# Life-size female greeting android on a self-driving base

**Who and why**
We run reception and event services and build our own field equipment. Clients want a figure that greets visitors, talks, gestures and leads them to a room. Our technicians assemble, repair and clean it, so they must be able to reach everything.

**What it does**
- Stands like a costumed woman of adult height, with feet together; the base does the travelling
- Looks at the visitor, blinks, moves its mouth with its speech, nods and turns
- Gestures with both arms and carries 0.3 kg in each hand
- Sees people and obstacles ahead of it

**Volume and cost**
- 30 a year
- Build cost up to €25,000 each; tooling up to €10,000 in all

**Size and mass**
- Passes a door 800 mm wide and 2,000 mm high with its arms lowered
- Base within 600 x 600 mm, to stand beside a counter
- Eyes 1.4 to 1.8 m above the floor
- No more than 70 kg

**Duty**
- Guides at 0.6 m/s or more
- Climbs a 1:12 access ramp, and stays put on it without power
- Five hours between charges
- Dry indoor floors, 10 to 35 °C, always with an attendant

**Safety**
- A steady sideways push at the shoulder of a fifth of its weight must not tip it
- Latching emergency stop to ISO 13850, 0.6 to 1.7 m above the floor; it stops all powered motion and brakes the base

**Service**
- Battery and fuses reached with the figure in place
- The fabric costume comes off for washing with nothing cut or re-sewn

## Design

**What a greeter has to withstand**

I budget 55 kg, or 540 N. The worst load is a visitor's push: a fifth of that is 108 N at the shoulder axes, 1,384 mm up. The ramp asks 540 x 0.083 = 45 N along the slope. A level, straight arm of 2 kg with its centre 200 mm out, plus 0.3 kg at 518 mm, asks 3.9 + 1.5 = 5.4 N m of the shoulder. Arm and head masses here are estimates.

**Standing firm on a small footprint**

Two driven wheels in the middle and four swivel casters let the robot turn on the spot. A two-wheeled balancer would be smaller, but it falls when the stop cuts its power.

What resists a side push is the track. If the drive wheels were soft both ways, the robot would stand on the casters, 155 mm out: 540 x 155 / 1,384 = 60 N. So each wheel is soft downward and firm upward. The tail of its swing arm bears up against the chassis through a polyurethane buffer, and the wheels' 205 mm counts: 80 N. That is still short of 108 N, which needs 277 mm. With half a tyre and the cover outside that, the base would exceed 600 mm.

The belly plate, 32 mm above the floor, and the chassis over it are 9.53 mm steel. The battery also sits in the base.

**Grip at the foot of the ramp**

With the front casters on a 1:12 slope, the drive wheels must drop 17.3 x 230 / 437 = 9 mm. Rigid axles would hang in the air. The swing arms allow 14 mm. Each spring gives about 37 N; 37 x 204 / 135 = 56 N at the wheel, and the weight of wheel and arm brings that to 94 N. After the 9 mm drop 81 N remains, against some 32 N of thrust per tyre: 22 N for the slope and an allowance for the casters' drag. The pivot is only 36 mm up, so thrust changes wheel load by 36 / 135 = 0.27 of itself.

Each 170 mm hub motor must give 32 N x 0.085 m = 2.7 N m on the ramp and has 6 N m rated. Its power-off brake also holds 6 N m. At 480°/s it runs at 0.71 m/s.

**Legs that are posts**

Jointed legs would add motors and no function. Self-supporting shells would put the whole push into 2 mm resin. Instead two steel tubes, 31.75 x 3.2 mm, are welded into a foot plate, and printed leg forms slide over them. A push as hard from the front strains the cable holes most: at the lower one each post carries 108 x 1,152 / 2 = 62 N m on a section of about 1.0 cm³: some 60 MPa, or 180 at the hole's edge with a notch factor of 3, against a yield of 235.

**Keeping the push out of the gearboxes**

At the waist the push makes 108 x 0.302 = 33 N m. Hung on a servo horn, that would load the gearbox. So the servo drives a hollow shaft on two 6805 bearings 21 mm apart, which see up to 1.7 kN against a static rating of about 2.6 kN. The same cartridge serves both shoulder pitch axes. A smaller one with 6804 bearings serves upper-arm twist and neck yaw. Two designs in six places also help the cost.

Each shaft's head carries two dowels for the link on it. Round holes for both would have to be placed within 0.02 mm, so the second dowel lies in a slot that points at the first.

**What each axis asks**

Three sizes of bus servo stall at 15, 6 and 1.2 N m; I count on a third of that for long.

- Waist: with both arms out and loaded, some 0.8 kg m² brought to 30°/s in 0.2 s asks 2.1 N m; 5 rated.
- Shoulder pitch and roll: up to 5.4 and 5.1 N m; 5 rated, 15 peak. A straight level arm is a short gesture; a leaflet is offered with the elbow bent.
- Twist and elbow: 0.7 kg at 150 mm plus the payload at 298 mm is 1.9 N m; 2 rated.
- Forearm twist: a payload 100 mm off the axis asks 0.3 N m; 0.4 rated.
- Neck pitch: a 1.5 kg head asks about 0.8 N m at full nod, just what its two servos bear together, so the head must be weighed before release. Roll asks 0.4; 0.7 rated. Full nod and tilt at once takes one servo past its rating, so the controller must end that pose after two seconds, and full nod alone too if the head proves heavier. Yaw carries no weight.
- Jaw: about 0.3 N m to stretch the skin; 0.4 rated. Wide open at full nod it would meet the collar, so the controller must take from its 15° in step with the nod, down to none at full nod.
- Eyes and lids: three micro servos, against little more than friction.
- Fingers: passive silicone on soft wires.

The shoulder yoke is milled with a 5 mm web. Bent from 3.04 mm sheet, its web would see 173 MPa in torsion at 15 N m, beyond 5052's shear yield of about 110. At the elbow's 6 N m the same sheet sees some 85 MPa at its rod holes, so the forearm yoke is laser-cut and bent.

**A face that can be pulled off**

The silicone face is 3 mm thick, thinned to 1.5 mm at the cheeks, where the jaw stretches it. Magnets hold it to the skull. Two servos nod and tilt the head through pushrods on a universal joint.

**Thirty sets a year**

Moulds for dozens of shells would swallow the tooling budget, so body shells, cups and face mechanics are printed in resin. The base cover is large and plain: vacuum-formed ABS, 2.4 mm, with 3° of draft. Formed armour uses the same process; flat and faceted pieces are laser-cut. Plates and brackets are cut and bent, shafts turned, housings milled. Servos, bearings, casters, sensors, boots and wig are bought.

**Power, leads and the stop**

A 25.9 V, 30 Ah pack holds 777 Wh. Charged only to 28.7 V, to leave room for braking energy, it gives about 90% of that, 700 Wh. The power harness climbs inside the right post and the chest computer's leads inside the left. Each arm lead takes a turn round the pitch shaft, and the other joints have slack loops.

A stop on the deck would be 150 mm up, so one sits on the left shoulder blade at 1,391 mm. That one is out of sight from the front, so a second, in series with it, sits below the midriff armour at 1,070 mm. Its turret on the right hip shell meets the pelvis plate with its top 4 mm only, so plate and shell share a blow on it. Either button drops two relays in series; wheel brakes fall in and the computers stay on.

**Building and undressing it**

Chassis, belly and wheels come first, then leg frame, waist, spine, arms and shells. The costume follows, then the head and last the base covers. The covers are cut out round the foot plate, so the rear one lifts off and bares the battery and the base's fuses. Peelable tape holds the armour: the straps across the back come off first, the rest before the wash. The leggings unzip along both outer seams and come out between the posts. The top unzips down the back and comes forward off the arms, once each hand (one screw) and forearm guard is off.

**Against the brief**

What the side push calls for is not in the model yet: it still stands at full height and lacks the rollers.

- Door: met; 1,740 mm high, under 600 wide with arms lowered.
- Base: met; about 535 x 555 mm, with the rear casters swung out behind.
- Eyes: met; 1,605 mm.
- Mass: met on estimate; 55 kg, perhaps 60 when weighed.
- Payload: not shown yet. With a bent elbow the elbow servo has 5% in hand, on guessed masses: the forearm must be weighed, and lightened if it is over. A straight level arm is 8% past the shoulder's rating, so the controller must limit its time. How well the passive fingers hold it is to be tested.
- Speed: met; 0.71 m/s.
- Ramp: met by calculation, with 2.7 of 6 N m to climb and 22 N x 0.085 m = 1.9 of 6 to stay put unpowered; grip, and the see-saw of about 2° over the crest, to be tested.
- Side push: missed; 80 N at best, 15% of the weight, and it may heel from about 40 N. The full 600 mm would give these wheels only 17%. The attendant matters, but is no cure: the base must also bear on a hard roller beyond each drive wheel, 280 mm out, and the figure must stand 100 mm lower, eyes at 1,505 mm, which gives 540 x 280 / 1,284 = 118 N. What heeling takes off that has to be worked out, and the push test passed, before release.
- Five hours: to be tested; the average draw must stay below 140 W.
- Stop: height met by both buttons; conformity to be tested. The arm servos have no brakes, so raised arms sink slowly; if trials show that one can pinch a visitor, they need brakes.
- Seeing ahead, speech and temperature: to be tested. The legs hide much of the rear from the lidar, so the navigation computer must be set to bar reversing: the robot turns on the spot and leaves forwards.
- Battery, fuses and washing: met; the arms' 5 A fuses, on the hub board in the chest, are reached with the figure standing, but only once its top and chest shell are off.
- Reach for repair: to be tried throughout on the first one built.
- Cost and tooling: not costed; both must be priced against €25,000 and €10,000 before release. Printing, forming, shared cartridges and sheet parts serve them.

Other weak spots:

- The dowels at the servo horns still lie in round holes, which must be placed within 0.02 mm.
- The small shaft keeps only 0.3 mm under one dowel hole, which must become 0.5 mm shallower.
- The pelvis plate backs only the top of the front stop button's turret, so a blow also bends the 2 mm hip shell. That is to be tested before release.
- The suit is the joints' only seal.
- The thigh forms have thin slivers to clean up.

design.py (build123d, millimetres) builds the pieces and their assembly, and ends with product, the parts list, where each made piece names the folder of its shop programs. Its other words: bodies: what moves as one, the first standing still; joins: how the copies of a body hold; joints: a tree, each at 0 in the pose drawn; loops: pins that close a linkage; followers: pushed along until they touch; rolls: how it runs on the floor; springs: their two ends; cables: drawn only; order: each copy with the way it comes from, and how far; show: about six seconds of the product at work; along: threaded on before the wire is fixed; pushed: stays until it is moved on; slings: cloth or cord fast to two bodies; bends: pressed aside as the other moves; limbs: a latch, tab or flap that bends as part of its piece; yearly: how many are made in a year; spec: the ratings, loads, sizes and flows of such a product; drives: what moves each axis; tools: tool points with their payload. Part 1 of 7:

FILE: design.py
"""Life-size greeting android on a self-driving base. It faces -y; its right side is -x."""

import math
from bisect import bisect
from collections import namedtuple
from contextlib import contextmanager
from functools import cache
from itertools import accumulate

from build123d import *


# ---------------------------------------------------------------- stock and standard sizes
FOIL, THIN, MEDIUM, THICK, STOUT, PLATE, HEAVY = 0.91, 1.52, 1.9, 3.04, 4.76, 6.35, 9.53  # sheet and plate
CLEAR = {2: 2.4, 2.5: 2.9, 3: 3.4, 4: 4.5, 5: 5.5, 6: 6.6, 8: 9, 10: 11}  # ISO 273, medium
PITCH = {2: 0.4, 2.5: 0.45, 3: 0.5, 4: 0.7, 5: 0.8, 6: 1, 8: 1.25, 10: 1.5, 12: 1.75}
TAP_DRILL = {2: 1.6, 2.5: 2.05, 3: 2.5, 4: 3.3, 5: 4.2, 6: 5, 8: 6.8, 10: 8.5}
CAP_HEAD = {2: 3.8, 2.5: 4.5, 3: 5.5, 4: 7, 5: 8.5, 6: 10, 8: 13, 10: 16}  # ISO 4762
BUTTON_HEAD = {2.5: (4.7, 1.4), 3: (5.7, 1.65), 4: (7.6, 2.2), 5: (9.5, 2.75), 6: (10.5, 3.3)}  # ISO 7380
PAN_HEAD = {2.2: (4.2, 1.8), 2.9: (5.5, 2.4)}  # ISO 7049
NUT = {2.5: (5, 2), 3: (5.5, 2.4), 6.35: (8, 2), 8: (13, 4), 12: (18, 6), 16: (19, 3)}  # ISO 4032; thin nuts from SMA up
STANDOFF_D, STANDOFF_L, BOARD, BOARD_R = 4.2, 8, 1.6, 2
LEAD_IN = 0.4
X, Y, Z = Vector(1, 0, 0), Vector(0, 1, 0), Vector(0, 0, 1)
SIDES = {"right": -1, "left": 1}

# ---------------------------------------------------------------- skeleton and pose
FIGURE_Y = 36  # the legs, the waist axis and the shoulders lie in this plane
LEG_X = 58
WAIST_Z = 1135
SHOULDER_X, SHOULDER_Z = 146, 1384
UPPER_ARM, FOREARM = 220, 228
NECK_Y, NECK_Z = -13, 1548  # universal joint, from the figure's plane
SPREAD = 19.5
POSE = {"right": dict(pitch=0, roll=SPREAD, twist=-1, elbow=61, turn=45), "left": dict(pitch=0, roll=SPREAD, twist=4, elbow=20, turn=14)}
ARM_RANGE = dict(pitch=(-20, 100), roll=(10, 70), twist=(-90, 90), elbow=(0, 110), turn=(-80, 80))

AXIS_NAMES = dict(pitch="shoulder pitch", roll="shoulder roll", twist="arm twist", elbow="elbow", turn="forearm twist")
WAIST_RANGE, NECK_YAW, NECK_PITCH, NECK_ROLL = (-20, 20), (-35, 35), (-27, 27), (-25, 25)
EYE_YAW, EYE_PITCH, LID_SHUT = (-40, 40), (-20, 10), 47
TORQUE, RATED_SHARE = dict(Large=15, Middle=6, Small=1.2, Micro=0.3), 1 / 3  # N m at stall, and the share of it that a servo bears for long

# ---------------------------------------------------------------- skins
# Rows: height, half width, depth in front, depth behind, fullness (2 is an ellipse) and, if it wanders
FRONT, BACK = (180, 360), (0, 180)
CLOTH, SHELL, ARMOUR, SEAT = 0.6, 2, 1.4, 0.1  # thicknesses, and the gap between two layers
UNDER_SUIT = -CLOTH - SEAT
FORM_DRAFT, WALL_PLAY = 3, 0.35  # vacuum-formed armour: the draft of its flanks, and room for a wall that comes out thick
LEG = [(232, 30, 31, 32, 2.1, 58), (262, 30, 30, 33, 2.1, 58), (314, 32, 31, 39, 2.1, 58), (394, 38, 35, 51, 2.1, 58), (465, 43, 39, 63, 2.1, 58),
       (533, 43, 45, 55, 2.1, 58), (592, 43, 52, 42, 2.1, 58), (650, 45, 56, 41, 2.1, 58), (700, 49, 59, 45, 2.1, 58), (740, 53, 62, 50, 2.1, 62),
       (790, 59, 66, 58, 2.1, 67), (835, 64, 69, 66, 2.1, 70), (875, 70, 70, 77, 2.1, 70), (910, 80, 71, 92, 2.2, 63), (955, 101, 74, 104, 2.2, 43),
       (1000, 130, 78, 101, 2.3, 8), (1025, 133, 81, 96, 2.3, 0), (1065, 124, 85, 87, 2.3, 0), (1105, 113, 87, 80, 2.3, 0), (1135, 108, 88, 77, 2.3, 0)]
SHIN = [(*row[:5], 0) for row in LEG[:9]]
ANKLE_Z, KNEE_Z, HIP_Z = 246, 580, 914
TORSO = [(1135, 108, 88, 77, 2.3), (1180, 106, 97, 74, 2.4), (1235, 107, 110, 77, 2.6), (1285, 108, 117, 82, 2.7), (1325, 113, 112, 84, 2.7),
         (1360, 120, 99, 83, 2.6), (1395, 127, 82, 78, 2.5), (1425, 126, 69, 68, 2.4), (1445, 114, 63, 56, 2.3), (1457, 88, 60, 46, 2.2),
         (1466, 58, 59, 39, 2.1), (1478, 45, 58, 35, 2.1), (1504, 42, 57, 33, 2.1), (1540, 43, 56, 33, 2.1)]
ARMHOLE_X, ARMHOLE_D = 110, 66
TORSO_TOP, SUIT_TOP, NECK_TOP = 1466, 1506, 1534
NECK_DIP, NECK_RAMP = 14, 15  # the front half of the neck tube's rim lies so much lower, and rises behind the middle over that run
SPLIT = 0.5  # half the gap between two shells that turn on each other under the suit
WAIST_BAND, WAIST_LIP = (1111, 1160), 18  # the knit that twists with the waist; the shells' inward lips, wider than the 12 by which their rims step
ZIP_ZS, ZIP_W, ZIP_T = (WAIST_BAND[1], 1504), 8, 1  # concealed and open-ended, down the whole back of the top
LEG_ZIP_ZS, LEG_ZIP_W, ZIP_RIB = (ANKLE_Z + 1, WAIST_BAND[0] - 1), 5, 10  # likewise in the leggings' outer seams; the rib behind the groove that each lies in
BELT = [(860, 135, 50, 80, 2.3), (900, 142, 66, 92, 2.4), (935, 146, 75, 103, 2.8), (965, 146, 78, 105, 2.7), (1000, 139, 79, 101, 2.4), *[r[:5] for r in LEG[-4:]]]
UPPER = [(-176, 35, 35, 35, 2), (-150, 35.5, 36, 36, 2), (-110, 37, 38.5, 38.5, 2), (-65, 39, 41, 41, 2), (-35, 40, 42, 42, 2), (-14, 40, 41, 41, 2)]
LOWER = [(z, r, r, r, 2) for z, r in ((-209, 21.5), (-175, 23), (-125, 28.5), (-80, 33), (-45, 35.5), (-10, 35.5), (20, 35.5))]
BOOT = [(132, 39, 159, 54, 3), (150, 39, 159, 54, 3), (168, 39, 152, 53, 2.9), (182, 38, 130, 52, 2.7), (195, 37, 94, 48, 2.4), (210, 35, 66, 44, 2.2),
        (228, 33, 45, 39, 2.1), (245, 32, 35, 36, 2.1)]
LACE_ZS, BOOT_COLLAR, SOLE_GROOVE = (197, 203, 210, 218, 227, 237), 218, 141
PALM = [(-86, 1, 22, 22, 3, -8.5), (-84, 3.2, 24, 24, 3, -8.1), (-79, 5.8, 26, 25.5, 3.2, -7.3), (-68, 9, 28.5, 28, 3.2, -6), (-45, 12.5, 29.5, 30, 2.7, -4.5), (-22, 14.5, 27, 27, 2.3, -3),
        (0, 15, 20, 20, 2.1, -1), (18, 18, 19.5, 19.5, 2, 0)]
SHOULDER_CAP = [(-35, 62, 52, 52, 2), (-20, 58, 51, 51, 2), (0, 51, 48, 48, 2), (15, 46.5, 45.5, 45.5, 2), (28, 39.5, 39, 39, 2), (37, 31, 31, 31, 2)]  # along the pitch axis
# Inside of the suit's shoulder, from the armhole down: (x, z) in the armpit and on the outside, from the shoulder's centre, half depth and fullness.
# The armpit is a gusset: its spare cloth lies in a pleat, up the side of the chest and down the arm again, which opens as the arm lifts
GUSSET = [((-35.6, -74), (-35.6, 63), 52.5, 2.2), ((-34.4, -73.6), (-34.2, 62.7), 52.5, 2.2), ((-34.4, -70), (-33, 62.4), 52.5, 2.2), ((-34.4, -58), (-29, 61.4), 52.5, 2.25),
          ((-34.4, -43), (-23, 59.8), 52.5, 2.35), ((-34.3, -36), (-15, 57.3), 52.3, 2.4), ((-30.9, -35.5), (-6, 54.4), 52, 2.35), ((-29, -40.5), (6, 50.5), 50.5, 2.3),
          ((-27, -46), (20.5, 45.5), 49.5, 2.2), ((-25, -52), (33.5, 37), 48, 2.2), ((-22.4, -57), (41.5, 22), 44.5, 2.15), ((-20, -62), (46, 6), 42.5, 2.1),
          ((-17.7, -67), (49, -10), 41.5, 2.05), ((-15.5, -72), (52.5, -27), 41, 2.05)]
# Head and wig are measured from the universal joint; their depths count from the ear line.
EAR_Y = -27
HEAD = [(-42, 13, 72, 4, 2), (-37, 26, 83, 12, 2.1), (-27, 40, 90, 26, 2.2), (-8, 53, 93, 46, 2.25), (15, 65, 92, 64, 2.55), (40, 70, 89, 77, 2.9),
        (60, 70, 88, 85, 2.9), (85, 70, 91, 90, 2.6), (112, 66, 86, 87, 2.4), (138, 55, 71, 75, 2.2), (156, 41, 52, 57, 2.1), (168, 24, 30, 34, 2)]
WIG = [(-74, 90, 84, 98, 2.2), (-58, 102, 93, 107, 2.2), (-25, 108, 98, 112, 2.2), (15, 105, 101, 112, 2.2), (57, 98, 103, 109, 2.2), (97, 88, 102, 101, 2.2),
       (137, 71, 86, 85, 2.1), (165, 52, 65, 62, 2), (182, 33, 43, 38, 2), (189, 19, 24, 21, 2), (192, 6, 7, 7, 2)]
WIG_ROOM = [(-76, 73, 90, 91, 2.6), (20, 73, 95, 91, 2.9), (60, 72, 95, 91, 2.9), *[(z, half, front + 3, back, n) for z, half, front, back, n in HEAD[7:]]]

# ---------------------------------------------------------------- base
BASE_X, BASE_Y, SIDE_R, CORNER_R = 266, 270, 700, 105
SKIRT_Z, RIM_Z, DECK_Z, DIP_Z, WELL_Z = 75, 153, 148, 139, 122
COVER_WALL, COVER_DRAFT, RIM_R, RIM_WIDTH, WELL_SLOPE = 2.4, 3, 8, 15, 35
WELL = [(104, -214), (106, -92), (142, -60), (142, 130)]
ARCH_R, ARCH_HALF = 105, 52
HUMPS = {"battery": (0, 167, 240, 138, 212, 18), "right spring": (-163, 69, 94, 70, 173, 10), "left spring": (163, 69, 94, 70, 173, 10)}  # x, y, width, length, top, corner radius
HUMP_DRAFT, HUMP_R = 4, 6
CAMERA_W, CAMERA_H, CAMERA_HOLES, USB_Z = 90, 25, 45, 8  # stereo depth camera, 2 x M3
WINDOW_Z, WINDOW = 99, (86, 17)
RECESS_Z, RECESS = 123, (88, 16, 0.8)
SONAR_X, SONAR_Z, SONAR = 98, 115, (16, 33)
SENSOR_Y, SENSOR_SCREW = -240, (64, -228)  # the sensor bracket's face and screws
CAMERA_LEAD, DATA_LEAD, BUSH_HOLE, BUSH_BORE = (0, -116), (0, 78), 16, 13  # holes in the foot plate, and the rubber bushes in all such holes
CHASSIS_Z = 80
CHASSIS_TOP = CHASSIS_Z + HEAVY
CASTER_X, CASTER_YS, CASTER_D, CASTER_TRAIL, CASTER_HOLES = 155, (-207, 230), 65, 22, (26, 16)  # the rear pair, as far back as the chassis allows
WHEEL_X, WHEEL_D, WHEEL_W, AXLE_D = 205, 170, 46, 12
BRAKE_D, BRAKE_L, BRAKE_LEVER, BRAKE_LEAD = 72, 16, 48, (26, 100)  # the power-off brake on the hub motor's axle, the reach of its release lever, and (y, z) of its lead
# The swing arm's pivot lies low, so that thrust changes the wheel's load by only 0.27 of itself. The wheel drops 14 on its spring (the foot of a 1:12 ramp takes 9).
# Upward it is firm: the arm's tail stands on a hard buffer, so that against a push from the side the robot stands on the wheels' track, not on the casters'.
# The far wheel's spring helps such a push, so it is no stronger than grip needs: the ramp asks 32 N of each tyre.
ARM_X, ARM_W, PIVOT_Y, PIVOT_Z, PIVOT_D, ARM_SWING = 142, 22, -135, 36, 10, (-6, 0.4)
ARM_BOSS, ARM_TAIL, ARM_HORN, ARM_TOP = 12, (110, 49), (-63, 98.2), 107  # (y, underside): the tail carries spring and buffer, the horn meets the chassis from above
BUFFER_Y, BUFFER_D, BUFFER_H, BUFFER_STUD = 100, 25, 10, (8, 20)  # screwed up until it touches the chassis on a level floor, and locked
ARM_WELL, WHEEL_WELL = (104, -50, 51), (-94, 102)  # in the chassis: inner edge, front and rear
SPRING_Y, SPRING_Z, SPRING_D, SPRING_WIRE, SPRING_COILS, SPRING_L, SPRING_FREE = 69, 63, 18, 1.5, 18, 90, 150  # 94 N on each wheel, and 81 N at the foot of a ramp
SPRING_X, GUIDE_D, GUIDE_FLANGE, GUIDE_SCREWS = ARM_X + ARM_W / 2, 25, (46, 4), [(-17.5, 0), (17.5, 0)]
PIVOT_BLOCK_W, PIVOT_BLOCK_X, PIVOT_BOLTS, PIVOT_SEAT = 18, ARM_X - 9.5, (-12, 12), 5
RAIL_X, RAIL_W, RAIL_H, RAIL_WALL, RAIL_R, RAIL_L, RAIL_BOLTS = 85, 25.4, 38.1, 3, 4, 410, (-180, -30, 100)
SLEEVE_D, SLEEVE_WALL = 9.525, 1.2  # the tube that bolts clamp through
BELLY_T, BELLY_FRONT = HEAVY, -190  # cut from the chassis's plate, it keeps the centre of mass low
BELLY_Z = CHASSIS_Z - RAIL_H - BELLY_T
BELLY_UNITS = {"Navigation computer": (-125, 120, 100, 34), "Wheel driver": (33, 120, 76, 30), "Converter": (168, 96, 60, 26)}  # y, width, length, height
BELLY_VENT_Y = -40  # between the units, where their plugs have 70 of room
POWER_AT, POWER_BOARD, PILLAR_L, BATTERY_VOLTS = (166, 164), (104, 116), 6, 25.9  # beside the battery: fuses and plugs lie open when the rear cover is lifted
POWER_PLUGS = {"battery": (-42, 13), "main switch": (-32, 49), "charger": (-42, -6.5), "wheel driver": (47, -2.5), "harness": (44, 35), "converter": (5, -26), "computer supply": (42, -26),
               "computer": (22, -40), "wheel CAN": (4, -40), "power button": (39.8, 53), "right sonar": (8, -52), "left sonar": (26, -52), "brakes": (41, -41)}
BATTERY_Y, BATTERY, TIE_X, FRAME_SCREW = 166, (192, 112, 104), 104, (50, 63)
BATTERY_PAD, PAD_SQUEEZED = (170, 25, 3), 2
FOOT_GAP = 1  # between the foot plate and the covers
FOOT_Z, FOOT_BOLTS, SPACER_D = 121.5, [(102, 76), (48, -141)], 22  # all four bolts lie clear of the boots
FOOT_TOP = FOOT_Z + HEAVY
POST_Y, POST_W, POST_TOP, POST_CAMERA_Z, POST_SCREWS = -165, 54, 404, 392, (16, -142)
LIDAR_D, LIDAR_H, LIDAR_HOLES, LIDAR_Y, LIDAR_Z = 76, 38, 20, -213, 178
PEDESTAL, PEDESTAL_CORNER, PEDESTAL_FOOT = 84, 17, 116  # across its flats, its cut corners, and its lower edge
LIDAR_PLATE, LIDAR_POSTS = 74, [(-28, 0), (28, 0), (0, 28)]  # the lidar stands on the chassis, free of the cover
PANEL_D, HARNESS_CABLE = 16, 8
DECK_FITTINGS = {"Power button": (-156, 150), "Harness socket": (-140, 186)}
REAR_FITTINGS, REAR_FITTING_Z = {"Charge socket": 30, "Main switch": -30}, 114
ANTENNA_Y, ANTENNA_Z, SMA_D, SMA_HOLE = 127, 186, 6.35, 6.5
HUMP_FITTINGS = {"Antenna": ANTENNA_Y, "Blanking plug": 206}

# ---------------------------------------------------------------- frame
TUBE_D, TUBE_WALL, PLUG_HEAD, PLUG_SPIGOT = 31.75, 3.2, 8, 16
PELVIS_Z, PELVIS_X, PELVIS_Y = 1086, 84, 50
CROTCH = (26, 45, 7)  # width, height and wall of the hip shells' stiffened tips
FORM_SCREW_Z, HARNESS_ZS, PELVIS_LEAD = (320, 720), (232, 1010), (32, 34)
SPINE_BLOCK = (64, 28)  # width, height
SPINE_HALF, SHELL_SCREWS = 35, [(22, 1165), (22, 1335)]
CHEST_COMPUTER_Z, CHEST_COMPUTER = 1250, (100, 80, 32)
HUB_Z, HUB_BOARD = 1250, (70, 90)
HUB_PLUGS = {"harness": (-18, -36), "waist": (18, -36), "computer": (-28, 0), "head": (28, 0), "right arm": (-18, 36), "neck": (0, 36), "left arm": (18, 36)}
SPEAKER_AT, SPEAKER_HOLES, SPEAKER_H, DUCT_D, GRILLE_AT, GRILLE_PITCH = (36, 1387), 31, 20, 34, (58, 1389), 7  # (x, z): the voice leaves left of the badge
MICROPHONE_AT, MICROPHONE, MICROPHONE_PORTS = (-64, 1410), (22, 12, 8), (-4, 4)  # and the microphone listens right of it
GASKET_T, GASKET_SQUEEZED = 3, 2
STOP_AT, STOP_Y, STOP_D, STOP_PANEL = (41, 1391), 83, 40, 4  # on the left shoulder blade
FRONT_STOP_AT, FRONT_STOP_Y = (-30, 1070), 88  # the second one, below the midriff armour
PLUG_WINDOW = (16, 18)

# ---------------------------------------------------------------- servos and joint cartridges
# A servo's axis is z and its front face z = 0; its case reaches from nose on +x to tail on -x.
Servo = namedtuple("Servo", "nose tail width depth horn pcd screw holes bolt dowel")
LARGE = Servo(15, 50, 30, 46, 28, 14, 3, [(-25, 10.5), (-25, -10.5), (-45, 10.5), (-45, -10.5)], 3, (3, 8))
MIDDLE = Servo(12, 30, 28, 34, 23, 11, 2.5, [(-26.5, 10.5), (-26.5, -10.5)], 2.5, (2.5, 6))
SMALL = Servo(10, 25, 20, 26, 17.5, 13, 2, [(-21, 6.5), (-21, -6.5)], 2, None)
HORN_Z, BOSS_H = 5, 2  # the horn's face, and the pilot round it
MICRO_NOSE, MICRO_TAIL, MICRO_W, MICRO_DEPTH, MICRO_EAR, MICRO_HOLES, MICRO_ARM = 6, 17, 12, 22, 5, (8.5, -19.5), 16
Cartridge = namedtuple("Cartridge", "servo bearing bore outside ring span radius tail neck head head_h hollow pcd screw side groove")
BIG = Cartridge(LARGE, "6805", 25, 37, 28.8, 28, 30, 10, 12, 40, 7, 20.5, 30, 4, 15, 23.9)
LITTLE = Cartridge(MIDDLE, "6804", 20, 32, 23.8, 20, 27, 7, 6, 34, 6, 16, 25, 3, 10, 19)
BEARING_W, HOUSING_W, SHAFT_FLOOR, CAP_ANGLES = 7, 46, 4, (25, 155, 205, 335)
SEAT_PRESS, PILOT_PLAY = 0.01, 0.05  # k5 under the inner rings; round the servo's pilot
CLIP_T, CLIP_GROOVE, CLIP_ROOM = 1.2, 1.3, 3  # DIN 471; the shaft's end behind its bearings
DOWEL_PRESS, DOWEL_PLAY, DOWEL_DEPTH, DOWEL_ANGLE = 0.02, 0.02, 4, 70
DOWEL_SLOT_PLAY, DOWEL_SLOT_RUN = 0.04, 0.6  # the slot for a link's second dowel: play across it, and the length of its flanks
YOKE_DOWELS, DOWEL_PLATE_RIM = {3: 10, 2.5: 8}, 4  # their lengths, by diameter; the plate's rim beyond the horn's screws
FORK_BEARING, FORK_GAP, ELBOW_SHIM = (5, 13, 4, 7.4), 0.8, 0.46  # 695: bore, outside, width, inner ring; the play of a servo in its yoke, and in the elbow bracket
IDLERS = {"F623": (3, 10, 11.5, 5.2)}  # bore, outside, flange, inner ring
IDLER_W, IDLER_FLANGE, IDLER_PROUD, IDLER_PLAY = 4, 1, 0.3, 0.03  # the idlers are seated with retaining compound

# ---------------------------------------------------------------- arms
BALL_R, ELBOW_R, CAP_GAP, TWIST_Z = 45, 33, 0.7, -172
CAP_LOW = 0  # the shoulder cap ends above the armpit's pleat
SHOULDER_WEB, ELBOW_WEB, FOREARM_WEB = 23, 37, 46  # inner faces of the yokes' webs, from their axes
YOKE_W, YOKE_WEB, YOKE_LEG = 30, 5, 4  # the milled shoulder yoke
YOKE_R, ARM_SHELL_SCREWS, MITRE = 4, (-60, -96), 66  # the mitre leaves 25 between forearm and upper arm at full fold
SLEEVE_ZS, CUFF_ZS, ELBOW_FAN = (-146, -79), (-209, -56), 42  # the suit's seams on upper arm and forearm; how far from the elbow its knit lifts off
LAP = 2, 36  # the shoulder's and the elbow's panels lap over the sleeve: at least, at most
ROD_X, ROD_D, WRIST_PLATE_Z, WRIST_PLATE_D, WRIST_PLATE_H, WRIST_PLATE_BORE = 14, 6.35, -204, 36, 8, 13
RODS = [(-ROD_X, 0), (ROD_X, 0), (0, -ROD_X)]  # the third makes the forearm stiff in the plane in which the elbow folds
CUFF_SCREWS = [(-9, 9.5), (9, -9.5)]  # hold the forearm shell, and nothing else, to the wrist plate
WRIST_D, WRIST_BEARING, WRIST_END, HAND_SCREW_Z = 8, (16, 5, 10.6), -249, -14  # the hand's screw lies just beyond the guard's cuff
WRIST_PRESS, WRIST_SPIGOT, WRIST_FLOAT = 0.005, 7.8, 0.3  # k5 under the 688, which slides over the hand's spigot up to that seat; its end float in the wrist plate
WRIST_SEAT_Z = WRIST_PLATE_Z + WRIST_PLATE_H - WRIST_BEARING[1]
HAND_CURL = [(35, 0), (18, 0), (-24, -2.5), (-70, -6), (-112, -14), (-150, -27), (-180, -39)]  # (z, x): the middle of palm and fingers, where the mould parts
# Thumb, then index to little finger, each as (y, z, half width, half thickness) at its root, its joints and the start of its round tip
DIGITS = [[(-9, -12, 8, 8), (-23, -34, 11.5, 11), (-37, -55, 8, 7.6), (-46, -72, 6.4, 5.6)],
          [(-19, -52, 6, 7), (-21, -74, 6.7, 8.2), (-21.3, -104, 6.5, 6.8), (-20.4, -124, 5.8, 5.7), (-19.3, -138, 5.2, 4.8)],
          [(-6.5, -52, 6, 7), (-6.8, -76, 6.7, 8.6), (-7, -108, 6.6, 7), (-7.1, -130, 5.9, 5.8), (-7.2, -145, 5.3, 4.9)],
          [(6.5, -52, 6, 7), (7.2, -74, 6.5, 8.2), (7, -104, 6.3, 6.7), (6, -124, 5.7, 5.6), (4.8, -138, 5.1, 4.7)],
          [(19, -48, 5.5, 6.5), (21.6, -68, 6.2, 7.8), (24, -88, 5.8, 6.2), (25.4, -100, 5.3, 5.3), (26.2, -110, 4.8, 4.5)]]
KNUCKLE_Z, NAIL = -70, (12, 0.8)  # the nail's length, and how deep its flat lies
FINGER_WIRES, THUMB_WIRE = [((7, -56), (7, -114)), ((20.5, -48), (23.5, -106))], ((12, -19), (43, -66))  # (y, z): each starts in the core and aims at the second place
WIRE_D, WIRE_L, WIRE_PIN = 1.6, 58, 2
# The guard is a cone of leather, laced shut in front, where it lies on the sleeve. Places on it are (degrees from its back, run from the elbow).
GUARD_TURN, GUARD_R, GUARD_LEAN, GUARD_BACK, GUARD_HALF = {"right": 56, "left": 17}, 44.2, 5.1, 4.05, 168
GUARD_SLIP = {"right": 12, "left": 0}  # the right one is laced on so much nearer the hand
GUARD_TOP, GUARD_CUFF = (-52, 32), (-222, 24)  # height on the axis and slope of its two edges: it is longest at the back
BARB_RUNS = (-196, -164, -124, -90)
GUARD_STRIP = [(30, -228), *[p for run in BARB_RUNS for p in ((27, run - 2.5), (48 - run / 12, run + 7), (48 - run / 12, run + 11), (27, run + 2.5))], (27, -62), (24, -31)]
STRIP_RIVETS, EYELET_ANGLE, EYELET_RUNS = [(15, run) for run in (-214, -182, -154, -118, -90)], 30, (-202, -146, -90)
ELBOW_PLATE_RUN, ELBOW_KINK, ELBOW_TAB, ELBOW_RIVETS = -26, 13, (36, 12), (14, 29)  # where the elbow plate leaves the strip; its tab's length and half width
ELBOW_PLATE, ELBOW_WING, ELBOW_FOLD = [(13, 0), (13, 66), (0, 76, 3)], [(0, 2), (3, -18, 3), (25, -6, 3), (26, 42, 3), (0, 66)], 42
ELBOW_STUDS = [(x, y) for x in (9, 19) for y in (8, 32)]

# ---------------------------------------------------------------- costume armour: outlines are (x, z) on the left half
STUD_D, STUD_HOLE, STUD_HOLE_DEPTH, STUD_HEAD, SPIKE_H = 3, 3.1, 10, (7, 2.4), 7
RIVETS, RIVET_TAIL = {5: 3.1, 6: 3.8, 7: 4.6, 8: 5.6, 12: 9.1}, (4.4, 0.2)  # tubular, with a stud's head: their lengths and grips, and the tail as it is rolled over
EYELET = (4, 5, 9, 1.2)  # bore, barrel, rim and its height
TRIM_TOP = 644
SHIN_TRIM = [(0, 561), (2, 561), (23, 535), (19, 497), (17, 457), (19, 412), (25, 367), (30, 325), (31, 322), (36, 322), (52, 382), (42, 409), (37, 432), (32, 465), (32, 499),
             (39, 542), (46, 573), (60, 587), (60, 606), (46.5, 618), (45, 640), (32, 640), (26, 598), (0, 598)]
TRIM_DROP = {"right": 0, "left": 15}  # the left trim, with its knee guard, is riveted to the shin guard's lower holes, and bears on its flanks
KNEE_Y, KNEE_HALF, KNEE_ZS, KNEE_T, KNEE_R = -81, 13, (571, 632), 2, 6  # the knee plate's front facet stands off the leg
KNEE_WING, KNEE_FOLD = [(0, 571), (37, 571, 2), (58, 635, 3), (37, 697, 2), (0, 632)], 62
KNEE_TONGUE, KNEE_LEAN = [(0, 12), (8, 12), (20, 18), (45, 23, 2)], 17  # it leans back to the leg, and carries the cap
KNEE_CAP, CAP_EAR, KNEE_SLOT = (17, 26, 70), (13, 50), ((18, 41), (12.5, 23))  # half widths and height; an ear's width and fold; a slot's ends
SHIN_STUDS = [(0, 535), (0, 455), (-17, 358), (17, 358), (11, 256), (36.5, 462), (-36.5, 462)]
CALF_STUDS = [(30, 260), (31, 290), (38, 398), (41, 506)]
TRIM_STUDS, TRIM_RIVET, KNEE_STUDS, KNEE_RIVET = [(41.5, 595), (40.5, 582)], (18, 565), [(31, 655), (18, 631), (27, 616)], (44, 635)
GROIN = [(0, 866), (13, 871), (25, 890), (58, 958), (106, 1014), (123, 1050), (150, 1090), (150, 1112), (119, 1072), (101, 1045), (72, 1010), (48, 1008), (33, 1012), (22, 997), (0, 997)]
GROIN_INSET = [(0, 873), (10, 877), (20, 892), (53, 960), (103, 1018), (121, 1053), (125, 1066), (118, 1067), (102, 1041), (72, 1006), (48, 1004), (34, 1008), (23, 993), (0, 993)]
GROIN_FACE = [(0, 931), (14, 931), (48, 968), (60, 968), *GROIN_INSET[4:]]
GROIN_SLOTS, BELT_ZS = (951, 942), (1073, 1095)
GROIN_STUDS, GROIN_FACE_STUDS = [(10, 906), (42, 951)], [(22, 974), (26, 990), (36, 1001), (48, 996), (57, 973), (69, 996)]
CLASP_AT, CLASP_LEAN, CLASP = (105, 1035), 27, (24, 10, 3)
HARNESS = [(0, 1212), (24, 1212), (36, 1222), (62, 1211), (97, 1205), (135, 1205), (135, 1304), (109, 1312), (104, 1338), (88, 1357), (66, 1360), (30, 1346), (0, 1340)]
HARNESS_STUDS, HARNESS_BAND = [(34, 1236), (14, 1335), (105, 1250)], (1205, 1260)
HARNESS_SLOTS = [((85, 1229), (95, 1229)), ((81, 1219), (91, 1219))]
CUP_AT, CUP_R, TAIL_AT, TAIL_R, CUP_WALL = (69, -101, 1301), 52, (94, -25, 1288), 21, 2.5  # a cup is a teardrop: a dome, run out to a small round end at the side
RIBS = {"Cup rib": (9, 0, 48, 5, 82, 22), "Cup seam": (132, 0, 83, 3, 58, -3), "Cup band": (140, 0, 63, 5.5, 61, -3)}  # bearing and rise of the pole, degrees from it, width, half arc, and rise of the middle
CUP_STUD, EDGING_D, EDGING_BENDS = (93, -27), 3, 28  # bearing and rise on the dome; the wire round a cup's foot
HOSE_Y, HOSE_D, HOSE_ZS, HOSE_CLIPS = -126.6, 12, (1214, 1338), (1262, 1322)
MIDRIFF_Y, MIDRIFF_HALF, MIDRIFF_BEND, MIDRIFF_R, SHEET = -114, 40, 30, 6, 1.5
MIDRIFF = [(0, 1103), (40, 1127), (40, 1203), (24, 1203), (24, 1222), (0, 1242)]
MIDRIFF_WING, MIDRIFF_EDGE = [(0, 1127), (40, 1149), (66, 1153), (66, 1201), (0, 1203)], 4
BOSS_AT, CORD_END, WING_STUD = (45, 1176), (17, 1177), (29, 1150)  # on a wing
CORD_END_D, CORD_END_L, SIDE_CORD_END, SIDE_CORD_SLOPE = 7, 19, (104, 1210), 18  # where the cords end on the harness, and how they rise from there
ABS_PLATES = {"Upper midriff plate": ([(0, 1203.5), (31.5, 1203.5), (31, 1224), (0, 1246)], [(-12, 1210), (12, 1210), (-12, 1226), (12, 1226)]),
              "Midriff strip": ([(0, 1190), (8, 1190), (12, 1195), (32, 1195), (32, 1202), (0, 1202)], []),
              "Middle midriff plate": ([(0, 1147), (8, 1147), (12, 1152), (35, 1152), (32, 1188), (14, 1188), (10, 1184), (0, 1184)], [(-25, 1167), (0, 1163), (25, 1167)]),
              "Lower midriff plate": ([(0, 1104), (37, 1126), (36, 1147), (14, 1147), (10, 1142), (0, 1142)], [(-28, 1133), (0, 1114), (28, 1133)])}
BADGE_TOP, BADGE_TILT, BADGE_T = (-65, 1452), 24, 3  # the chest triangle's back face; its outlines run down from there
BADGE, BADGE_FACE, BADGE_CORE = [(0, -120), (60, 0)], [(0, -109), (52, -4)], [(0, -78), (28, -22)]
LINK_STUD, LINK_TOP_STUD, LINK_W, LINK_BEND, LINK_R = (0, -10), 5, 11, 18, 3  # the collar link is bent so far above the badge
BUCKLE_Z, BUCKLE_HALF, BUCKLE_STUDS = 1455, 9, (-6, 6)
BUCKLE_CHEEK = [(0, -11), (8, -11, 4), (8, 0, 3), (4, 4, 2), (4, 7, 2), (11, 11, 4), (11, 24, 6), (0, 24)]  # up from the bend, and outward along the shoulder
BUCKLE_BARS, BAR_D, BAR_L, ROLLER_D, ROLLER_WALL = [(4.5, -5), (6.5, 17)], 3, 24, 6.35, 1.6  # the bars are ISO 2338 pins
BADGE_STUDS, COLLAR_ZS, COLLAR_STUD = [(-15, -30), (15, -30), (0, -59)], (1466, 1484), (34, 1474)

# ---------------------------------------------------------------- head: (y, z) from the universal joint
FRAME_X, FRAME_BAR, SKULL_SCREW_X = 28, 9.525, 13
FRAME_OUTLINE = [(-11, -9), (11, -9), (11, 13), (42, 36), (42, 118), (12, 141), (-50, 141), (-75, 134), (-75, 90), (-66, 82), (-66, 44), (-81, 40), (-81, 24), (-60, 10), (-26, 6)]
FRAME_BARS = [(-69, 128), (36, 112), (36, 46)]
NECK_LEVER, NECK_ROD, NECK_PIN, PIN_PRESS, CROSS_T = 18.5, 75, 5, 0.02, 9
NECK_SERVO_Z = 1438  # front face of the yaw servo
BALL_D, BALL_W, LINK_REACH, PUSHROD_L = 8, 12, 18, 55
JAW_AT, JAW_OPEN, JAW_PLAY, MOUTH_Z = (-37, 24), 15, 0.6, -8.5
EYE_X, EYE_Y, EYE_Z, EYE_R, EYE_AXLE, EYE_PIN, IRIS_D = 33, -95, 57, 13, 3, 2, 13
YAW_SERVO_Y, FACE_SERVO, LINK_L = -62, (-59, 100), 34
LID_LEVER, LID_LEVER_ANGLE, LID_CRANK_ANGLE = 12, 102, 105  # from +y toward +z
PIN_D, PIN_SHOULDER, CARRIER_T, CRADLE_SCREW = 3, 1.9, 3, (6.5, 18.5)
BRACKET_SCREWS = [(-76, 33), (-69, 33)]
FACE_BOARD_AT, FACE_BOARD = (-12, 122), (64, 30)
FACE_PLUGS = {"hub": (-1, 10.5), "jaw": (-17, 10.5), "left neck": (15, 10.5), "right neck": (15, -10.5), "eye pitch": (-18, -10.5), "eyelids": (-8, -10.5), "eye yaw": (2, -10.5),
              "right eye": (-27, 0), "left eye": (-20.5, 0)}
SKIN, SKIN_TOP, CHIN_Z, JAW_LINE = 3, 128, -35, ((-84, -42), (-27, 2))
CHEEK, CHEEK_X, CHEEK_ZS = 1.5, 26, (-24, 12)  # where the jaw stretches the skin (5 Shore A) it is thinned: 5 N, or 0.3 N m, at full gape
LIP_STUD, LIP_STUD_D = (11, -19), 5  # moulded behind the lower lip; they stand in slots of the jaw, which draws the lip down by them
THROAT, THROAT_GRIP, THROAT_TAIL = 1.5, 0.2, 22  # the throat skin's thickness, how much closer it is moulded than the neck tube, and the y where its stand ends
TEETH, TEETH_ZS, TOOTH_GAP = (4.2, 11, 16.5, 21), (-7.5, -9), 0.5  # where each tooth ends, from the middle; the upper and the lower edge
MOUTH_Y, MOUTH, MOUTH_WALL = -96, [(-28, 9, 8, 8, 2), (-22, 17, 16, 16, 2), (-10, 25, 22, 22, 2.2), (2, 28, 24, 24, 2.4)], 1.5  # the dark bowl behind the teeth
MAGNETS, MAGNET = [(26, 104), (34, 22)], (6, 3)
EYE_OPENING = [(20, 54.5), (25.5, 61), (33.5, 63.3), (41.5, 62), (46, 58.5), (41.5, 53), (33.5, 51), (25.5, 52)]
LASHES = [(14, 1.8, 4.5, 22), (11, 0.9, 3.2, -48)]  # above and below the eye: tufts, the band's thickness, a tuft's length and rise
LID_FOLD = (67, 32, 1.3, 0.9)  # the crease over the eye: its top, how flat it arches, its half width and depth
NOSE = [(5, 0, 4), (8, 1.5, 4), (10, 7.5, 4.8), (13, 14, 6.8), (18, 17.5, 8.2), (24, 16.2, 7.8), (32, 12.8, 7), (42, 9.5, 6.8), (55, 5.5, 7.2), (66, 3.5, 10), (80, 0, 13)]  # z, height, half width
NOSE_WING, NOSTRIL = (7.6, 15, 5.2, 5.4, 7.4), ((5.6, -128, 9.6), 2.1)  # the wing as a feature; a nostril's centre and radius
# x, z, half width, half height, rise: socket, brow, cheekbone, muzzle, philtrum and its ridge, corner of the mouth, hollow under the lip, chin
FEATURES = [(27, 56, 13, 10, -2), (30, 76, 20, 8, 1.2), (36, 31, 17, 15, 4.5), (0, -3, 22, 20, 6), (0, 3, 2.2, 4.5, -0.7), (4.2, 1, 2.4, 5, 1),
            (21.5, -7.5, 3.5, 3.5, -1.5), (0, -21, 11, 3.2, -1.2), (0, -33, 19, 10, 7.5)]
# From the middle to the corner of the mouth: x, the z of the upper lip's edge, of the parting and of the lower lip's edge, and how far the lips stand out
LIPS = [(0, -1.6, -8.1, -17.6, 4.2), (4.5, 0, -7.4, -17.4, 4.2), (9, -1.4, -7.3, -16, 3.6), (13.5, -4, -7.8, -13.4, 2.6), (17.5, -5.9, -7.9, -10.6, 1.4), (20.5, -6.5, -7.6, -8.7, 0.5)]
LIP_GAP, LIP_ROOT = 1.0, 1.0  # between the lips; how deep their middles lie in the face
STRANDS, STRAND_DEPTH, PARTING = 24, 1.3, (16, 186)  # half the parting's width on the crown, and its floor
FRINGE = [(0, 84), (3, 71), (6, 80), (10, 70), (13, 83), (17, 69), (21, 77), (25, 68), (29, 76), (33, 68), (37, 75), (42, 66), (45, 72), (50, 60, 20), (53, 30, 100), (52, -20, 100),
          (45, -55, 60), (34, -80), (0, -80)]


# ================================================================ sculpted surfaces
def sizes_at(rows, z):
    """Left edge, right edge, front, back and fullness at z, on curves that pass through the rows and never overshoot them."""
    table = [(r[0], sum(r[5:]) - r[1], sum(r[5:]) + r[1], *r[2:5]) for r in rows]

    def rates(k):
        a, b = table[min(max(k, 0), len(table) - 2):][:2]
        return [(v - u) / (b[0] - a[0]) for u, v in zip(a[1:], b[1:])]

    def slopes(k):
        return [2 * p * q / (p + q) if p * q > 0 else 0 for p, q in zip(rates(k - 1), rates(k))]

    k = min(max(bisect([r[0] for r in table], z) - 1, 0), len(table) - 2)
    h = table[k + 1][0] - table[k][0]
    t = min(max((z - table[k][0]) / h, 0), 1)
    beyond = z - table[k][0] - t * h
    return [(1 + 2 * t) * (1 - t) ** 2 * a + t * (1 - t) ** 2 * h * p + t * t * (3 - 2 * t) * b + t * t * (t - 1) * h * q + beyond * rate
            for a, b, p, q, rate in zip(table[k][1:], table[k + 1][1:], slopes(k), slopes(k + 1), rates(k))]


def lifted(rows, z, lift):
    """The same sizes for a surface that stands off the skin by lift."""
    *sizes, n = sizes_at(rows, z)
    steep = [min(math.hypot(1, (b - a) / 10), 3) for a, b in zip(sizes_at(rows, z - 5), sizes_at(rows, z + 5))]
    return [size + way * lift * s for size, way, s in zip(sizes, (-1, 1, 1, 1), steep)] + [n]


def rim_point(sizes, z, angle):
    left, right, front, back, n = sizes
    c, s = math.cos(math.radians(angle)), math.sin(math.radians(angle))
    r = (abs(c) ** n + abs(s) ** n) ** (-1 / n)
    return Vector((left + right) / 2 + (right - left) / 2 * r * c, (back if s > 0 else front) * r * s, z)


def surface(grid, exact=False):
    """A smooth face through level rows of points, and its edges: the lowest, the two sides and the highest."""
    face = Shell.make_loft([Wire([curve(row)]) for row in grid]).face() if exact else Face.make_surface_from_array_of_points(grid, tol=0.025, min_deg=3)
    middles = [grid[0][len(grid[0]) // 2], grid[len(grid) // 2][0], grid[len(grid) // 2][-1], grid[-1][len(grid[0]) // 2]]
    return face, [min(face.edges(), key=lambda edge: edge.distance_to(point)) for point in middles]


def sculpted(grid, inner_grid=None, ruled=False, exact=False):
    """The solid behind a surface, or between two; ruled, if its ends are not flat; exact, if it has fine features."""
    def chord(a, b):
        return Edge.make_line(a, b)

    def upward(edge):
        return edge if (edge @ 0).Z < (edge @ 1).Z else edge.reversed()

    def strip(a, b):
        a, b = upward(a), upward(b)
        flat = all(abs((edge @ 0.5).Y - (a @ 0).Y) < 1e-6 for edge in (a, b))
        return Face(Wire([a, chord(a @ 1, b @ 1), b, chord(b @ 0, a @ 0)])) if flat else Face.make_surface_from_curves(a, b)

    face, (low, left, right, high) = surface(grid, exact)
    left, right = upward(left), upward(right)
    if inner_grid:
        inner, (inner_low, inner_left, inner_right, inner_high) = surface(inner_grid, exact)
        ends = [Face.make_surface_from_curves(a, b) if ruled else Face(Wire([a, b, chord(left @ t, upward(inner_left) @ t), chord(right @ t, upward(inner_right) @ t)]))
                for a, b, t in ((low, inner_low, 0), (high, inner_high, 1))]
        faces = [face, inner, strip(left, inner_left), strip(right, inner_right), *ends]
    elif (left @ 0 - right @ 0).length < 1e-6:
        faces = [face, Face(Wire([low])), Face(Wire([high]))]
    else:
        faces = [face, strip(left, right), *(Face(Wire([edge, chord(left @ t, right @ t)])) for edge, t in ((low, 0), (high, 1)))]
    return Solid(Shell(faces)).fix()


def curve(points, closed=False):
    return Edge.make_spline(points, periodic=closed, parameters=list(range(len(points) + closed)))


def levels(rows, low, high, step):
    """Heights at even steps along the outline."""
    fine = [low + (high - low) * k / 300 for k in range(301)]
    marks = [(z, *sizes_at(rows, z)[:4]) for z in fine]
    run = [0, *accumulate(math.dist(a, b) for a, b in zip(marks, marks[1:]))]
    count = max(round(run[-1] / step), 8)
    spots = [(bisect(run, s := run[-1] * k / count) - 1, s) for k in range(1, count)]
    return [low, *(fine[i] + (fine[i + 1] - fine[i]) * (s - run[i]) / (run[i + 1] - run[i]) for i, s in spots), high]


@cache
def rows_skin(rows, low, high, lift, span, wall, step):
    start, end = span or (90, 450)
    count = max(round((end - start) / (10 if span else 5)), 12)

    def grid(height):
        sections = [(z, lifted(rows, z, height)) for z in levels(rows, low, high, step)]
        return [[rim_point(sizes, z, start + (end - start) * k / count) for k in range(count + 1)] for z, sizes in sections]

    return sculpted(grid(lift), wall and grid(lift - wall))


def skin(rows, low, high, lift=0.0, span=None, wall=None, step=6):
    """A solid that flows through the rows. span: only between those angles; wall: only a layer of that thickness under the surface."""
    if wall and not span:
        return skin(rows, low, high, lift, step=step).cut(skin(rows, low - 1, high + 1, lift - wall, step=step))
    return rows_skin(tuple(rows), low, high, lift, span, wall, step)


def drafted(rows, low, high, lift, span=FRONT, wall=None):
    """Likewise, the front or the back half as it leaves a vacuum former: its flanks have draft."""
    def section(z, height):
        sizes, half = lifted(rows, z, height), []
        for x, y, _ in (rim_point(sizes, z, (span[0] + span[1] + (span[1] - span[0]) * k / 18) / 2) for k in range(19)):
            half.append((max([round(abs(x), 6), *(u + abs(y - v) * math.tan(math.radians(FORM_DRAFT)) for u, v, _ in half[-1:])]), y, z))
        return [Vector(point) for point in sorted(both(half))]

    def grid(height):
        return [section(z, height) for z in levels(rows, low, high, 8)]

    return sculpted(grid(lift), wall and grid(lift - wall), exact=True)


def depth_at(rows, x, z, lift=0.0, way=-1):
    """The y of the front (way -1) or the back (1) of a skin."""
    left, right, front, back, n = lifted(rows, z, lift)
    across = min(abs(2 * x - left - right) / (right - left), 1)
    return way * (back if way > 0 else front) * (1 - across ** n) ** (1 / n)


def spot(rows, x, z, lift=0.0, way=-1):
    """A place on the front or the back of a skin, with its z pointing out."""
    slope_x = (depth_at(rows, x + 0.2, z, lift, way) - depth_at(rows, x - 0.2, z, lift, way)) / 0.4
    slope_z = (depth_at(rows, x, z + 1, lift, way) - depth_at(rows, x, z - 1, lift, way)) / 2
    return Location(Plane((x, depth_at(rows, x, z, lift, way), z), z_dir=Vector(-slope_x, 1, -slope_z) * way))


def layer(n):
    """Height over the suit of the outer face of the nth layer of armour."""
    return n * (ARMOUR + SEAT)


def formed(n):
    """Likewise, if the layers are vacuum-formed."""
    return layer(n) + (n - 1) * WALL_PLAY


def arches(sections, way, lift=0.0):
    """Rows of points over a joint, the lowest first. Each is half a section: from a to b, bulging toward way."""
    def arch(a, b, depth, n):
        reach = (a - b) / 2 + (a - b).normalized() * lift
        return [(a + b) / 2 + reach * p.X + way * ((depth + lift) * p.Y) for p in (rim_point((-1, 1, 1, 1, n), 0, angle) for angle in range(0, 181, 6))]

    return [arch(*section) for section in reversed(eased(eased(sections)))]

def eased(sections):
    """Twice as many sections, with the corners between them cut."""
    between = [tuple(p + (q - p) * t for p, q in zip(a, b)) for a, b in zip(sections, sections[1:]) for t in (0.25, 0.75)]
    return [sections[0], *between, sections[-1]]


def thickened(grid, way):
    """The knit's outer face over arches that bulge toward way, square to them."""
    def normal(i, k):
        across = grid[i][k + 1] - grid[i][k - 1] if 0 < k < len(grid[i]) - 1 else way * (-1 if k else 1)
        return (grid[min(i + 1, len(grid) - 1)][k] - grid[max(i - 1, 0)][k]).cross(across).normalized()

    lift = math.copysign(CLOTH, normal(0, len(grid[0]) // 2).dot(way))
    return [[point + normal(i, k) * lift for k, point in enumerate(row)] for i, row in enumerate(grid)]


def knit_panel(sections, way, *edges, pleated=False):
    """The knit that lies outside these sections, as posed, trimmed at these planes."""
    inner = arches(sections, way)
    with BuildPart() as panel:
        add(sculpted(thickened(inner, way) if pleated else arches(sections, way, CLOTH), inner, pleated))
        for edge in edges:
            split(bisect_by=edge)
    return panel.part


# ================================================================ outlines, holes and folds
def both(points):
    """Points with their mirror images across x = 0."""
    return [*points, *((-p[0], *p[1:]) for p in reversed(points) if p[0])]


def corners(a, b):
    return [(a, b), (-a, b), (-a, -b), (a, -b)]


def polar(radius, angles):
    return [(radius * math.cos(math.radians(a)), radius * math.sin(math.radians(a))) for a in angles]


def bolt_circle(pcd):
    return polar(pcd / 2, (45, 135, 225, 315))


def outline(points, radius=0.0):
    """A face through corners (x, y) or (x, y, corner radius), looking up."""
    twice_area = sum(a[0] * b[1] - b[0] * a[1] for a, b in zip(points, points[1:] + points[:1]))
    points = points if twice_area > 0 else points[::-1]
    face = Face(Wire.make_polygon([p[:2] for p in points]))
    for x, y, *own in points:
        if r := (own[0] if own else radius):
            face = face.fillet_2d(r, [face.vertices().sort_by_distance((x, y, 0))[0]])
    return face


def slot(a, b, width):
    """A round-ended face between two centres."""
    with BuildSketch() as sketch:
        with Locations(((a[0] + b[0]) / 2, (a[1] + b[1]) / 2)):
            SlotCenterToCenter(math.dist(a, b), width, rotation=math.degrees(math.atan2(b[1] - a[1], b[0] - a[0])))
    return sketch.face()


def seen_from_front(face, start=-300, end=300):
    """An outline in x and z, drawn out along y."""
    return Solid.extrude(Plane.XZ.offset(-start) * face, (0, end - start, 0))


def seen_from_side(face, start, end):
    """An outline in y and z, drawn out along x."""
    return Solid.extrude(Plane.YZ.offset(start) * face, (end - start, 0, 0))


SLANT = Plane((0, 0, 0), x_dir=(4, 3, 0), z_dir=(3, -4, 0))  # the router's view of a formed plate's left half


def slanted(rows, points, lift):
    """Points (x, z) on a skin's front, as the router sees them."""
    return [(SLANT.x_dir.dot(Vector(x, depth_at(rows, x, z, lift), 0)), z) for x, z in points]


def from_both_slants(face):
    half = Solid.extrude(SLANT.offset(-50) * face, SLANT.z_dir * 300).split(Plane.YZ)
    return [half, half.mirror(Plane.YZ)]


def wrapped(rows, points, lift):
    """What cuts a symmetric plate out of a skin's front: its outline on the left half, drawn out on the slant, and the mirror image."""
    flat = slanted(rows, points, lift)
    left, right = from_both_slants(outline([(flat[0][0] - 8, flat[0][1]), *flat, (flat[-1][0] - 8, flat[-1][1])]))
    return left.fuse(right)


def block(x0, x1, y0, y1, z0, z1):
    return Solid.make_box(abs(x1 - x0), abs(y1 - y0), abs(z1 - z0), Plane((min(x0, x1), min(y0, y1), min(z0, z1))))


def peg(start, way, d, length):
    return Solid.make_cylinder(d / 2, length, Plane(start, z_dir=way))


def ball(at, radius):
    return Solid.make_sphere(radius, Plane(at, x_dir=(0, 0.8, -0.6), z_dir=X))


def turned(profile):
    """A solid of revolution about z through (radius, z)."""
    return Solid.revolve(Plane.XZ * outline(profile), 360, Axis.Z)


def facing(at, way):
    """A place whose z points along way."""
    return Location(Plane(at, z_dir=way))


Bore = namedtuple("Bore", "at way d depth thread thread_depth reamed", defaults=(0, 0, False))


def drilled(at, way, d, depth, reamed=False):
    return Bore(Vector(at), Vector(way), d, depth, reamed=reamed)


def tapped(at, way, m, depth):
    """A hole with that depth of full thread."""
    return Bore(Vector(at), Vector(way), TAP_DRILL[m], depth + 2 * PITCH[m], m, depth)


def cutters(holes):
    """What drill and tap take away: the drill's point stays, and threads are plain."""
    out = []
    for hole in holes:
        r, thread = hole.d / 2, [(hole.thread / 2, hole.thread_depth), (hole.d / 2, hole.thread_depth)] if hole.thread else []
        mouth = (hole.thread or hole.d) / 2
        out.append(facing(hole.at, hole.way) * turned([(0, -0.5), (mouth, -0.5), *thread, (r, hole.depth), (0, hole.depth + 0.6 * r)]))
    return out


Fold = namedtuple("Fold", "web flange half t radius angle sides")


def flange_plane(fold):
    """The inner face of the flange on +x: its x runs away from the bend."""
    a = math.radians(fold.angle)
    origin = (fold.half + fold.radius * math.sin(a), 0, fold.t + fold.radius * (1 - math.cos(a)))
    return Plane(origin, x_dir=(math.cos(a), 0, math.sin(a)), z_dir=(-math.sin(a), 0, math.cos(a)))


def bend_and_flange(fold):
    root = fold.flange.edges().sort_by(Axis.X)[0].bounding_box()
    section = Face(Wire.make_polygon([(fold.half, y, z) for y, z in ((root.min.Y, 0), (root.max.Y, 0), (root.max.Y, fold.t), (root.min.Y, fold.t))]))
    bend = Solid.revolve(section, fold.angle, Axis((fold.half, 0, fold.t + fold.radius), -Y))
    return [bend, Solid.extrude(flange_plane(fold) * fold.flange, flange_plane(fold).z_dir * -fold.t)]


def folded(fold):
    """Sheet whose web lies on z = 0 and which is bent up from x = half, on one side or on both."""
    side = bend_and_flange(fold)
    other = [solid.mirror(Plane.YZ) for solid in side] if fold.sides == 2 else []
    return Solid.extrude(fold.web, Z * fold.t).fuse(*side, *other)


Creased = namedtuple("Creased", "web flaps t radius")  # a faceted plate: its web lies on z = 0, and flaps are bent up from any of its edges
Flap = namedtuple("Flap", "at turn face angle")  # its root passes through at; its own x points the way of turn


def flap_pair(at, turn, face, angle):
    return [Flap(at, turn, face, angle), Flap((-at[0], at[1]), 180 - turn, face.mirror(Plane.XZ), angle)]


def flap_root(flap):
    return Pos(*flap.at) * Rot(Z=flap.turn)


def flap_fold(sheet, flap):
    return Fold(sheet.web, flap.face, 0, sheet.t, sheet.radius, flap.angle, 1)


def on_flap(sheet, k, x=0.0, y=0.0):
    """A place under the kth flap, on the outside of its bend; z points into the sheet."""
    flap = sheet.flaps[k]
    return flap_root(flap) * Location(flange_plane(flap_fold(sheet, flap))) * Pos(x, y, -sheet.t)


def on_flap_pair(sheet, spots):
    """Places for studs on the first two flaps."""
    return [on_flap(sheet, k, x, y * (-1) ** k) * Rot(X=180) for k in (0, 1) for x, y in spots]


def creased(sheet, holes=()):
    with BuildPart() as part:
        extrude(sheet.web, sheet.t, dir=Z)
        for flap in sheet.flaps:
            add([flap_root(flap) * solid for solid in bend_and_flange(flap_fold(sheet, flap))])
        if holes:
            add(cutters(holes), mode=Mode.SUBTRACT)
    return part.part


Cone = namedtuple("Cone", "radius lean")  # what flat-cut sheet is wrapped on: about z, with that radius at z = 0, widening upward by lean degrees


def on_cone(cone, angle, run, lift=0.0):
    """A place at angle from +y and run along the slope from z = 0; its z points out, its y up the slope."""
    return Rot(Z=angle) * Pos(0, cone.radius) * Rot(X=-90 - cone.lean) * Rot(Z=180) * Pos(0, run, lift)


def cone_band(cone, half_angle, low, high, lift, t):
    """Sheet of thickness t whose inner face stands off the cone by lift."""
    section = [on_cone(cone, -half_angle, run, height).position for run, height in ((low, lift), (high, lift), (high, lift + t), (low, lift + t))]
    return Solid.revolve(Face(Wire.make_polygon(section)), 2 * half_angle, Axis.Z)


def cone_cutter(cone, points):
    """An outline (angle, run), drawn out square to the cone."""
    def corner(angle, run, y):
        place = on_cone(cone, angle, run)
        return place.position + axis_of(place) * (y - place.position.Y) / axis_of(place).Y

    return Solid.make_loft([Wire.make_polygon([corner(*point, y) for point in points]) for y in (cone.radius / 8, 2 * cone.radius)], ruled=True)


def screw_boss(seat, way, length, head):
    """A boss that stands on seat and reaches out to a shell, and the hole in it for a screw with that head."""
    m = max(size for size in CLEAR if BUTTON_HEAD.get(size, (99,))[0] <= head)
    hole = turned([(0, -1), (CLEAR[m] / 2, -1), (CLEAR[m] / 2, SHELL), (head / 2 + 0.5, SHELL), (head / 2 + 0.5, length + 20), (0, length + 20)])
    return peg(seat, way, head + 4.5, length), facing(seat, way) * hole


def stud_holes(places):
    return [place * peg((0, 0, 1), -Z, STUD_HOLE, STUD_HOLE_DEPTH + 1) for place in places]


# ================================================================ base
def base_outline(inset):
    """Straight at front and back, bowed at the sides."""
    y = BASE_Y - inset
    x = BASE_X - SIDE_R + math.sqrt((SIDE_R - inset) ** 2 - y ** 2)
    with BuildSketch() as plan:
        with BuildLine():
            for side in (-1, 1):
                ThreePointArc((side * x, -y), (side * (BASE_X - inset), 0), (side * x, y))
                Line((-x, side * y), (x, side * y))
        make_face()
        fillet(plan.vertices(), CORNER_R - inset)
    return plan.face()


def wall_inset(z):
    return (z - SKIRT_Z) * math.tan(math.radians(COVER_DRAFT))


def hollow(plan, floor, slope, under):
    """What cuts a dished face with sloping sides, taken that much further into the cover."""
    lean = math.tan(math.radians(slope))
    grow = under * (math.hypot(1, lean) - lean)
    return Solid.make_loft([Pos(0, 0, floor - under + rise) * plan(grow + rise * lean).outer_wire() for rise in (0, RIM_Z + 3 - floor + under)], ruled=True)


def well_outline(grow):
    x, y = WELL[1]
    with BuildSketch() as plan:
        add(outline(both([(*WELL[0], 20), (x, y, 32), (*WELL[2], 14), (*WELL[3], 20)])))
        if grow:
            offset(amount=grow)
    return plan.face()


@cache
def cover_body(under):
    """The solid within the cover's outside, or, under it by the wall, the forming tool."""
    low = SKIRT_Z - (12 if under else 0)
    with BuildPart() as body:
        loft([Pos(0, 0, z) * base_outline(under + wall_inset(z)) for z in (low, RIM_Z - under)], ruled=True)
        with BuildSketch(Plane.XZ.offset(BASE_Y - 90)) as dip:
            with BuildLine():
                line = Spline((-125, RIM_Z - under), (0, DIP_Z - under), (125, RIM_Z - under), tangents=[(1, 0), (1, 0)])
                Polyline(line @ 1, (125, RIM_Z + 5), (-125, RIM_Z + 5), line @ 0)
            make_face()
        extrude(amount=100, mode=Mode.SUBTRACT)
        wall = [f for f in body.faces() if f.bounding_box().min.Z < low + 1 < f.bounding_box().max.Z]
        fillet([e for f in wall for e in f.edges() if e.bounding_box().min.Z > WELL_Z], RIM_R - under)
        add(hollow(lambda grow: base_outline(wall_inset(RIM_Z) + RIM_WIDTH + 10 - grow), DECK_Z, 60, under), mode=Mode.SUBTRACT)
        add(hollow(well_outline, WELL_Z, WELL_SLOPE, under), mode=Mode.SUBTRACT)
        for x, y, width, length, top, r in HUMPS.values():
            with BuildPart(mode=Mode.ADD) as hump:
                with BuildSketch(Plane.XY.offset(WELL_Z - 6)):
                    with Locations((x, y)):
                        RectangleRounded(width - 2 * under, length - 2 * under, r + 4 - under)
                extrude(amount=top - under - WELL_Z + 6, taper=HUMP_DRAFT)
                fillet(hump.edges().group_by(Axis.Z)[-1], HUMP_R - under)
        with BuildSketch(mode=Mode.PRIVATE) as arch:
            Ellipse(ARCH_HALF - under, ARCH_R - under)
            split(bisect_by=Plane.XZ, keep=Keep.BOTTOM)
        dome = (Pos(0, 0, WHEEL_D / 2) * Solid.revolve(arch.face(), 180, Axis.X)).split(Plane.XY.offset(WELL_Z - 6))
        add([Pos(side * WHEEL_X, 0, 0) * dome for side in (-1, 1)])
    return body.part


def cover_screw_places(way):
    """Through the side walls of the front (way -1) or the rear half, into the edge of the chassis."""
    z, lean = CHASSIS_Z + HEAVY / 2, math.tan(math.radians(COVER_DRAFT))
    reach = SIDE_R - wall_inset(z)
    return [facing((side * (BASE_X - SIDE_R + reach * c), way * reach * s, z), (side * c, way * s, lean)) for side in (-1, 1) for c, s in polar(1, (1.2, 10))]


def axis_of(place, way=Z):
    return (place * Pos(way)).position - place.position


def pedestal_outline(across):
    """A square with cut corners, about the lidar's axis."""
    half = across / 2
    flat = half - PEDESTAL_CORNER - (across - PEDESTAL) * (1 - math.sqrt(0.5))
    return outline(both([(flat, -half), (half, -flat), (half, flat), (flat, half)]), 14 + (across - PEDESTAL) / 2)


def fitting_places():
    """Where the panel parts sit on the rear cover."""
    lean, hump_lean = math.tan(math.radians(COVER_DRAFT)), math.tan(math.radians(HUMP_DRAFT))
    places = {name: Pos(x, y, DECK_Z) for name, (x, y) in DECK_FITTINGS.items()}
    places |= {name: facing((x, BASE_Y - wall_inset(REAR_FITTING_Z), REAR_FITTING_Z), (0, 1, lean)) for name, x in REAR_FITTINGS.items()}
    wall = HUMPS["battery"][2] / 2 - (ANTENNA_Z - WELL_Z + 6) * hump_lean
    return places | {name: Location(Plane((-wall, y, ANTENNA_Z), x_dir=(hump_lean, 0, 1), z_dir=(-1, 0, hump_lean))) for name, y in HUMP_FITTINGS.items()}


def cover_holes(way):
    holes = [drilled(p.position, -axis_of(p), CLEAR[4], 6) for p in cover_screw_places(way)]
    if way < 0:
        return holes
    return holes + [drilled(p.position, -axis_of(p), SMA_HOLE if name in HUMP_FITTINGS else PANEL_D + 0.5, 6) for name, p in fitting_places().items()]


def front_windows():
    """Outlines in x and z: the depth camera's window and the two for the ultrasonic sensors."""
    reach, rise = (WINDOW[0] - WINDOW[1]) / 2, (SONAR[1] - SONAR[0]) / 2
    return [slot((-reach, WINDOW_Z), (reach, WINDOW_Z), WINDOW[1]), *(slot((x, SONAR_Z - rise), (x, SONAR_Z + rise), SONAR[0]) for x in (-SONAR_X, SONAR_X))]
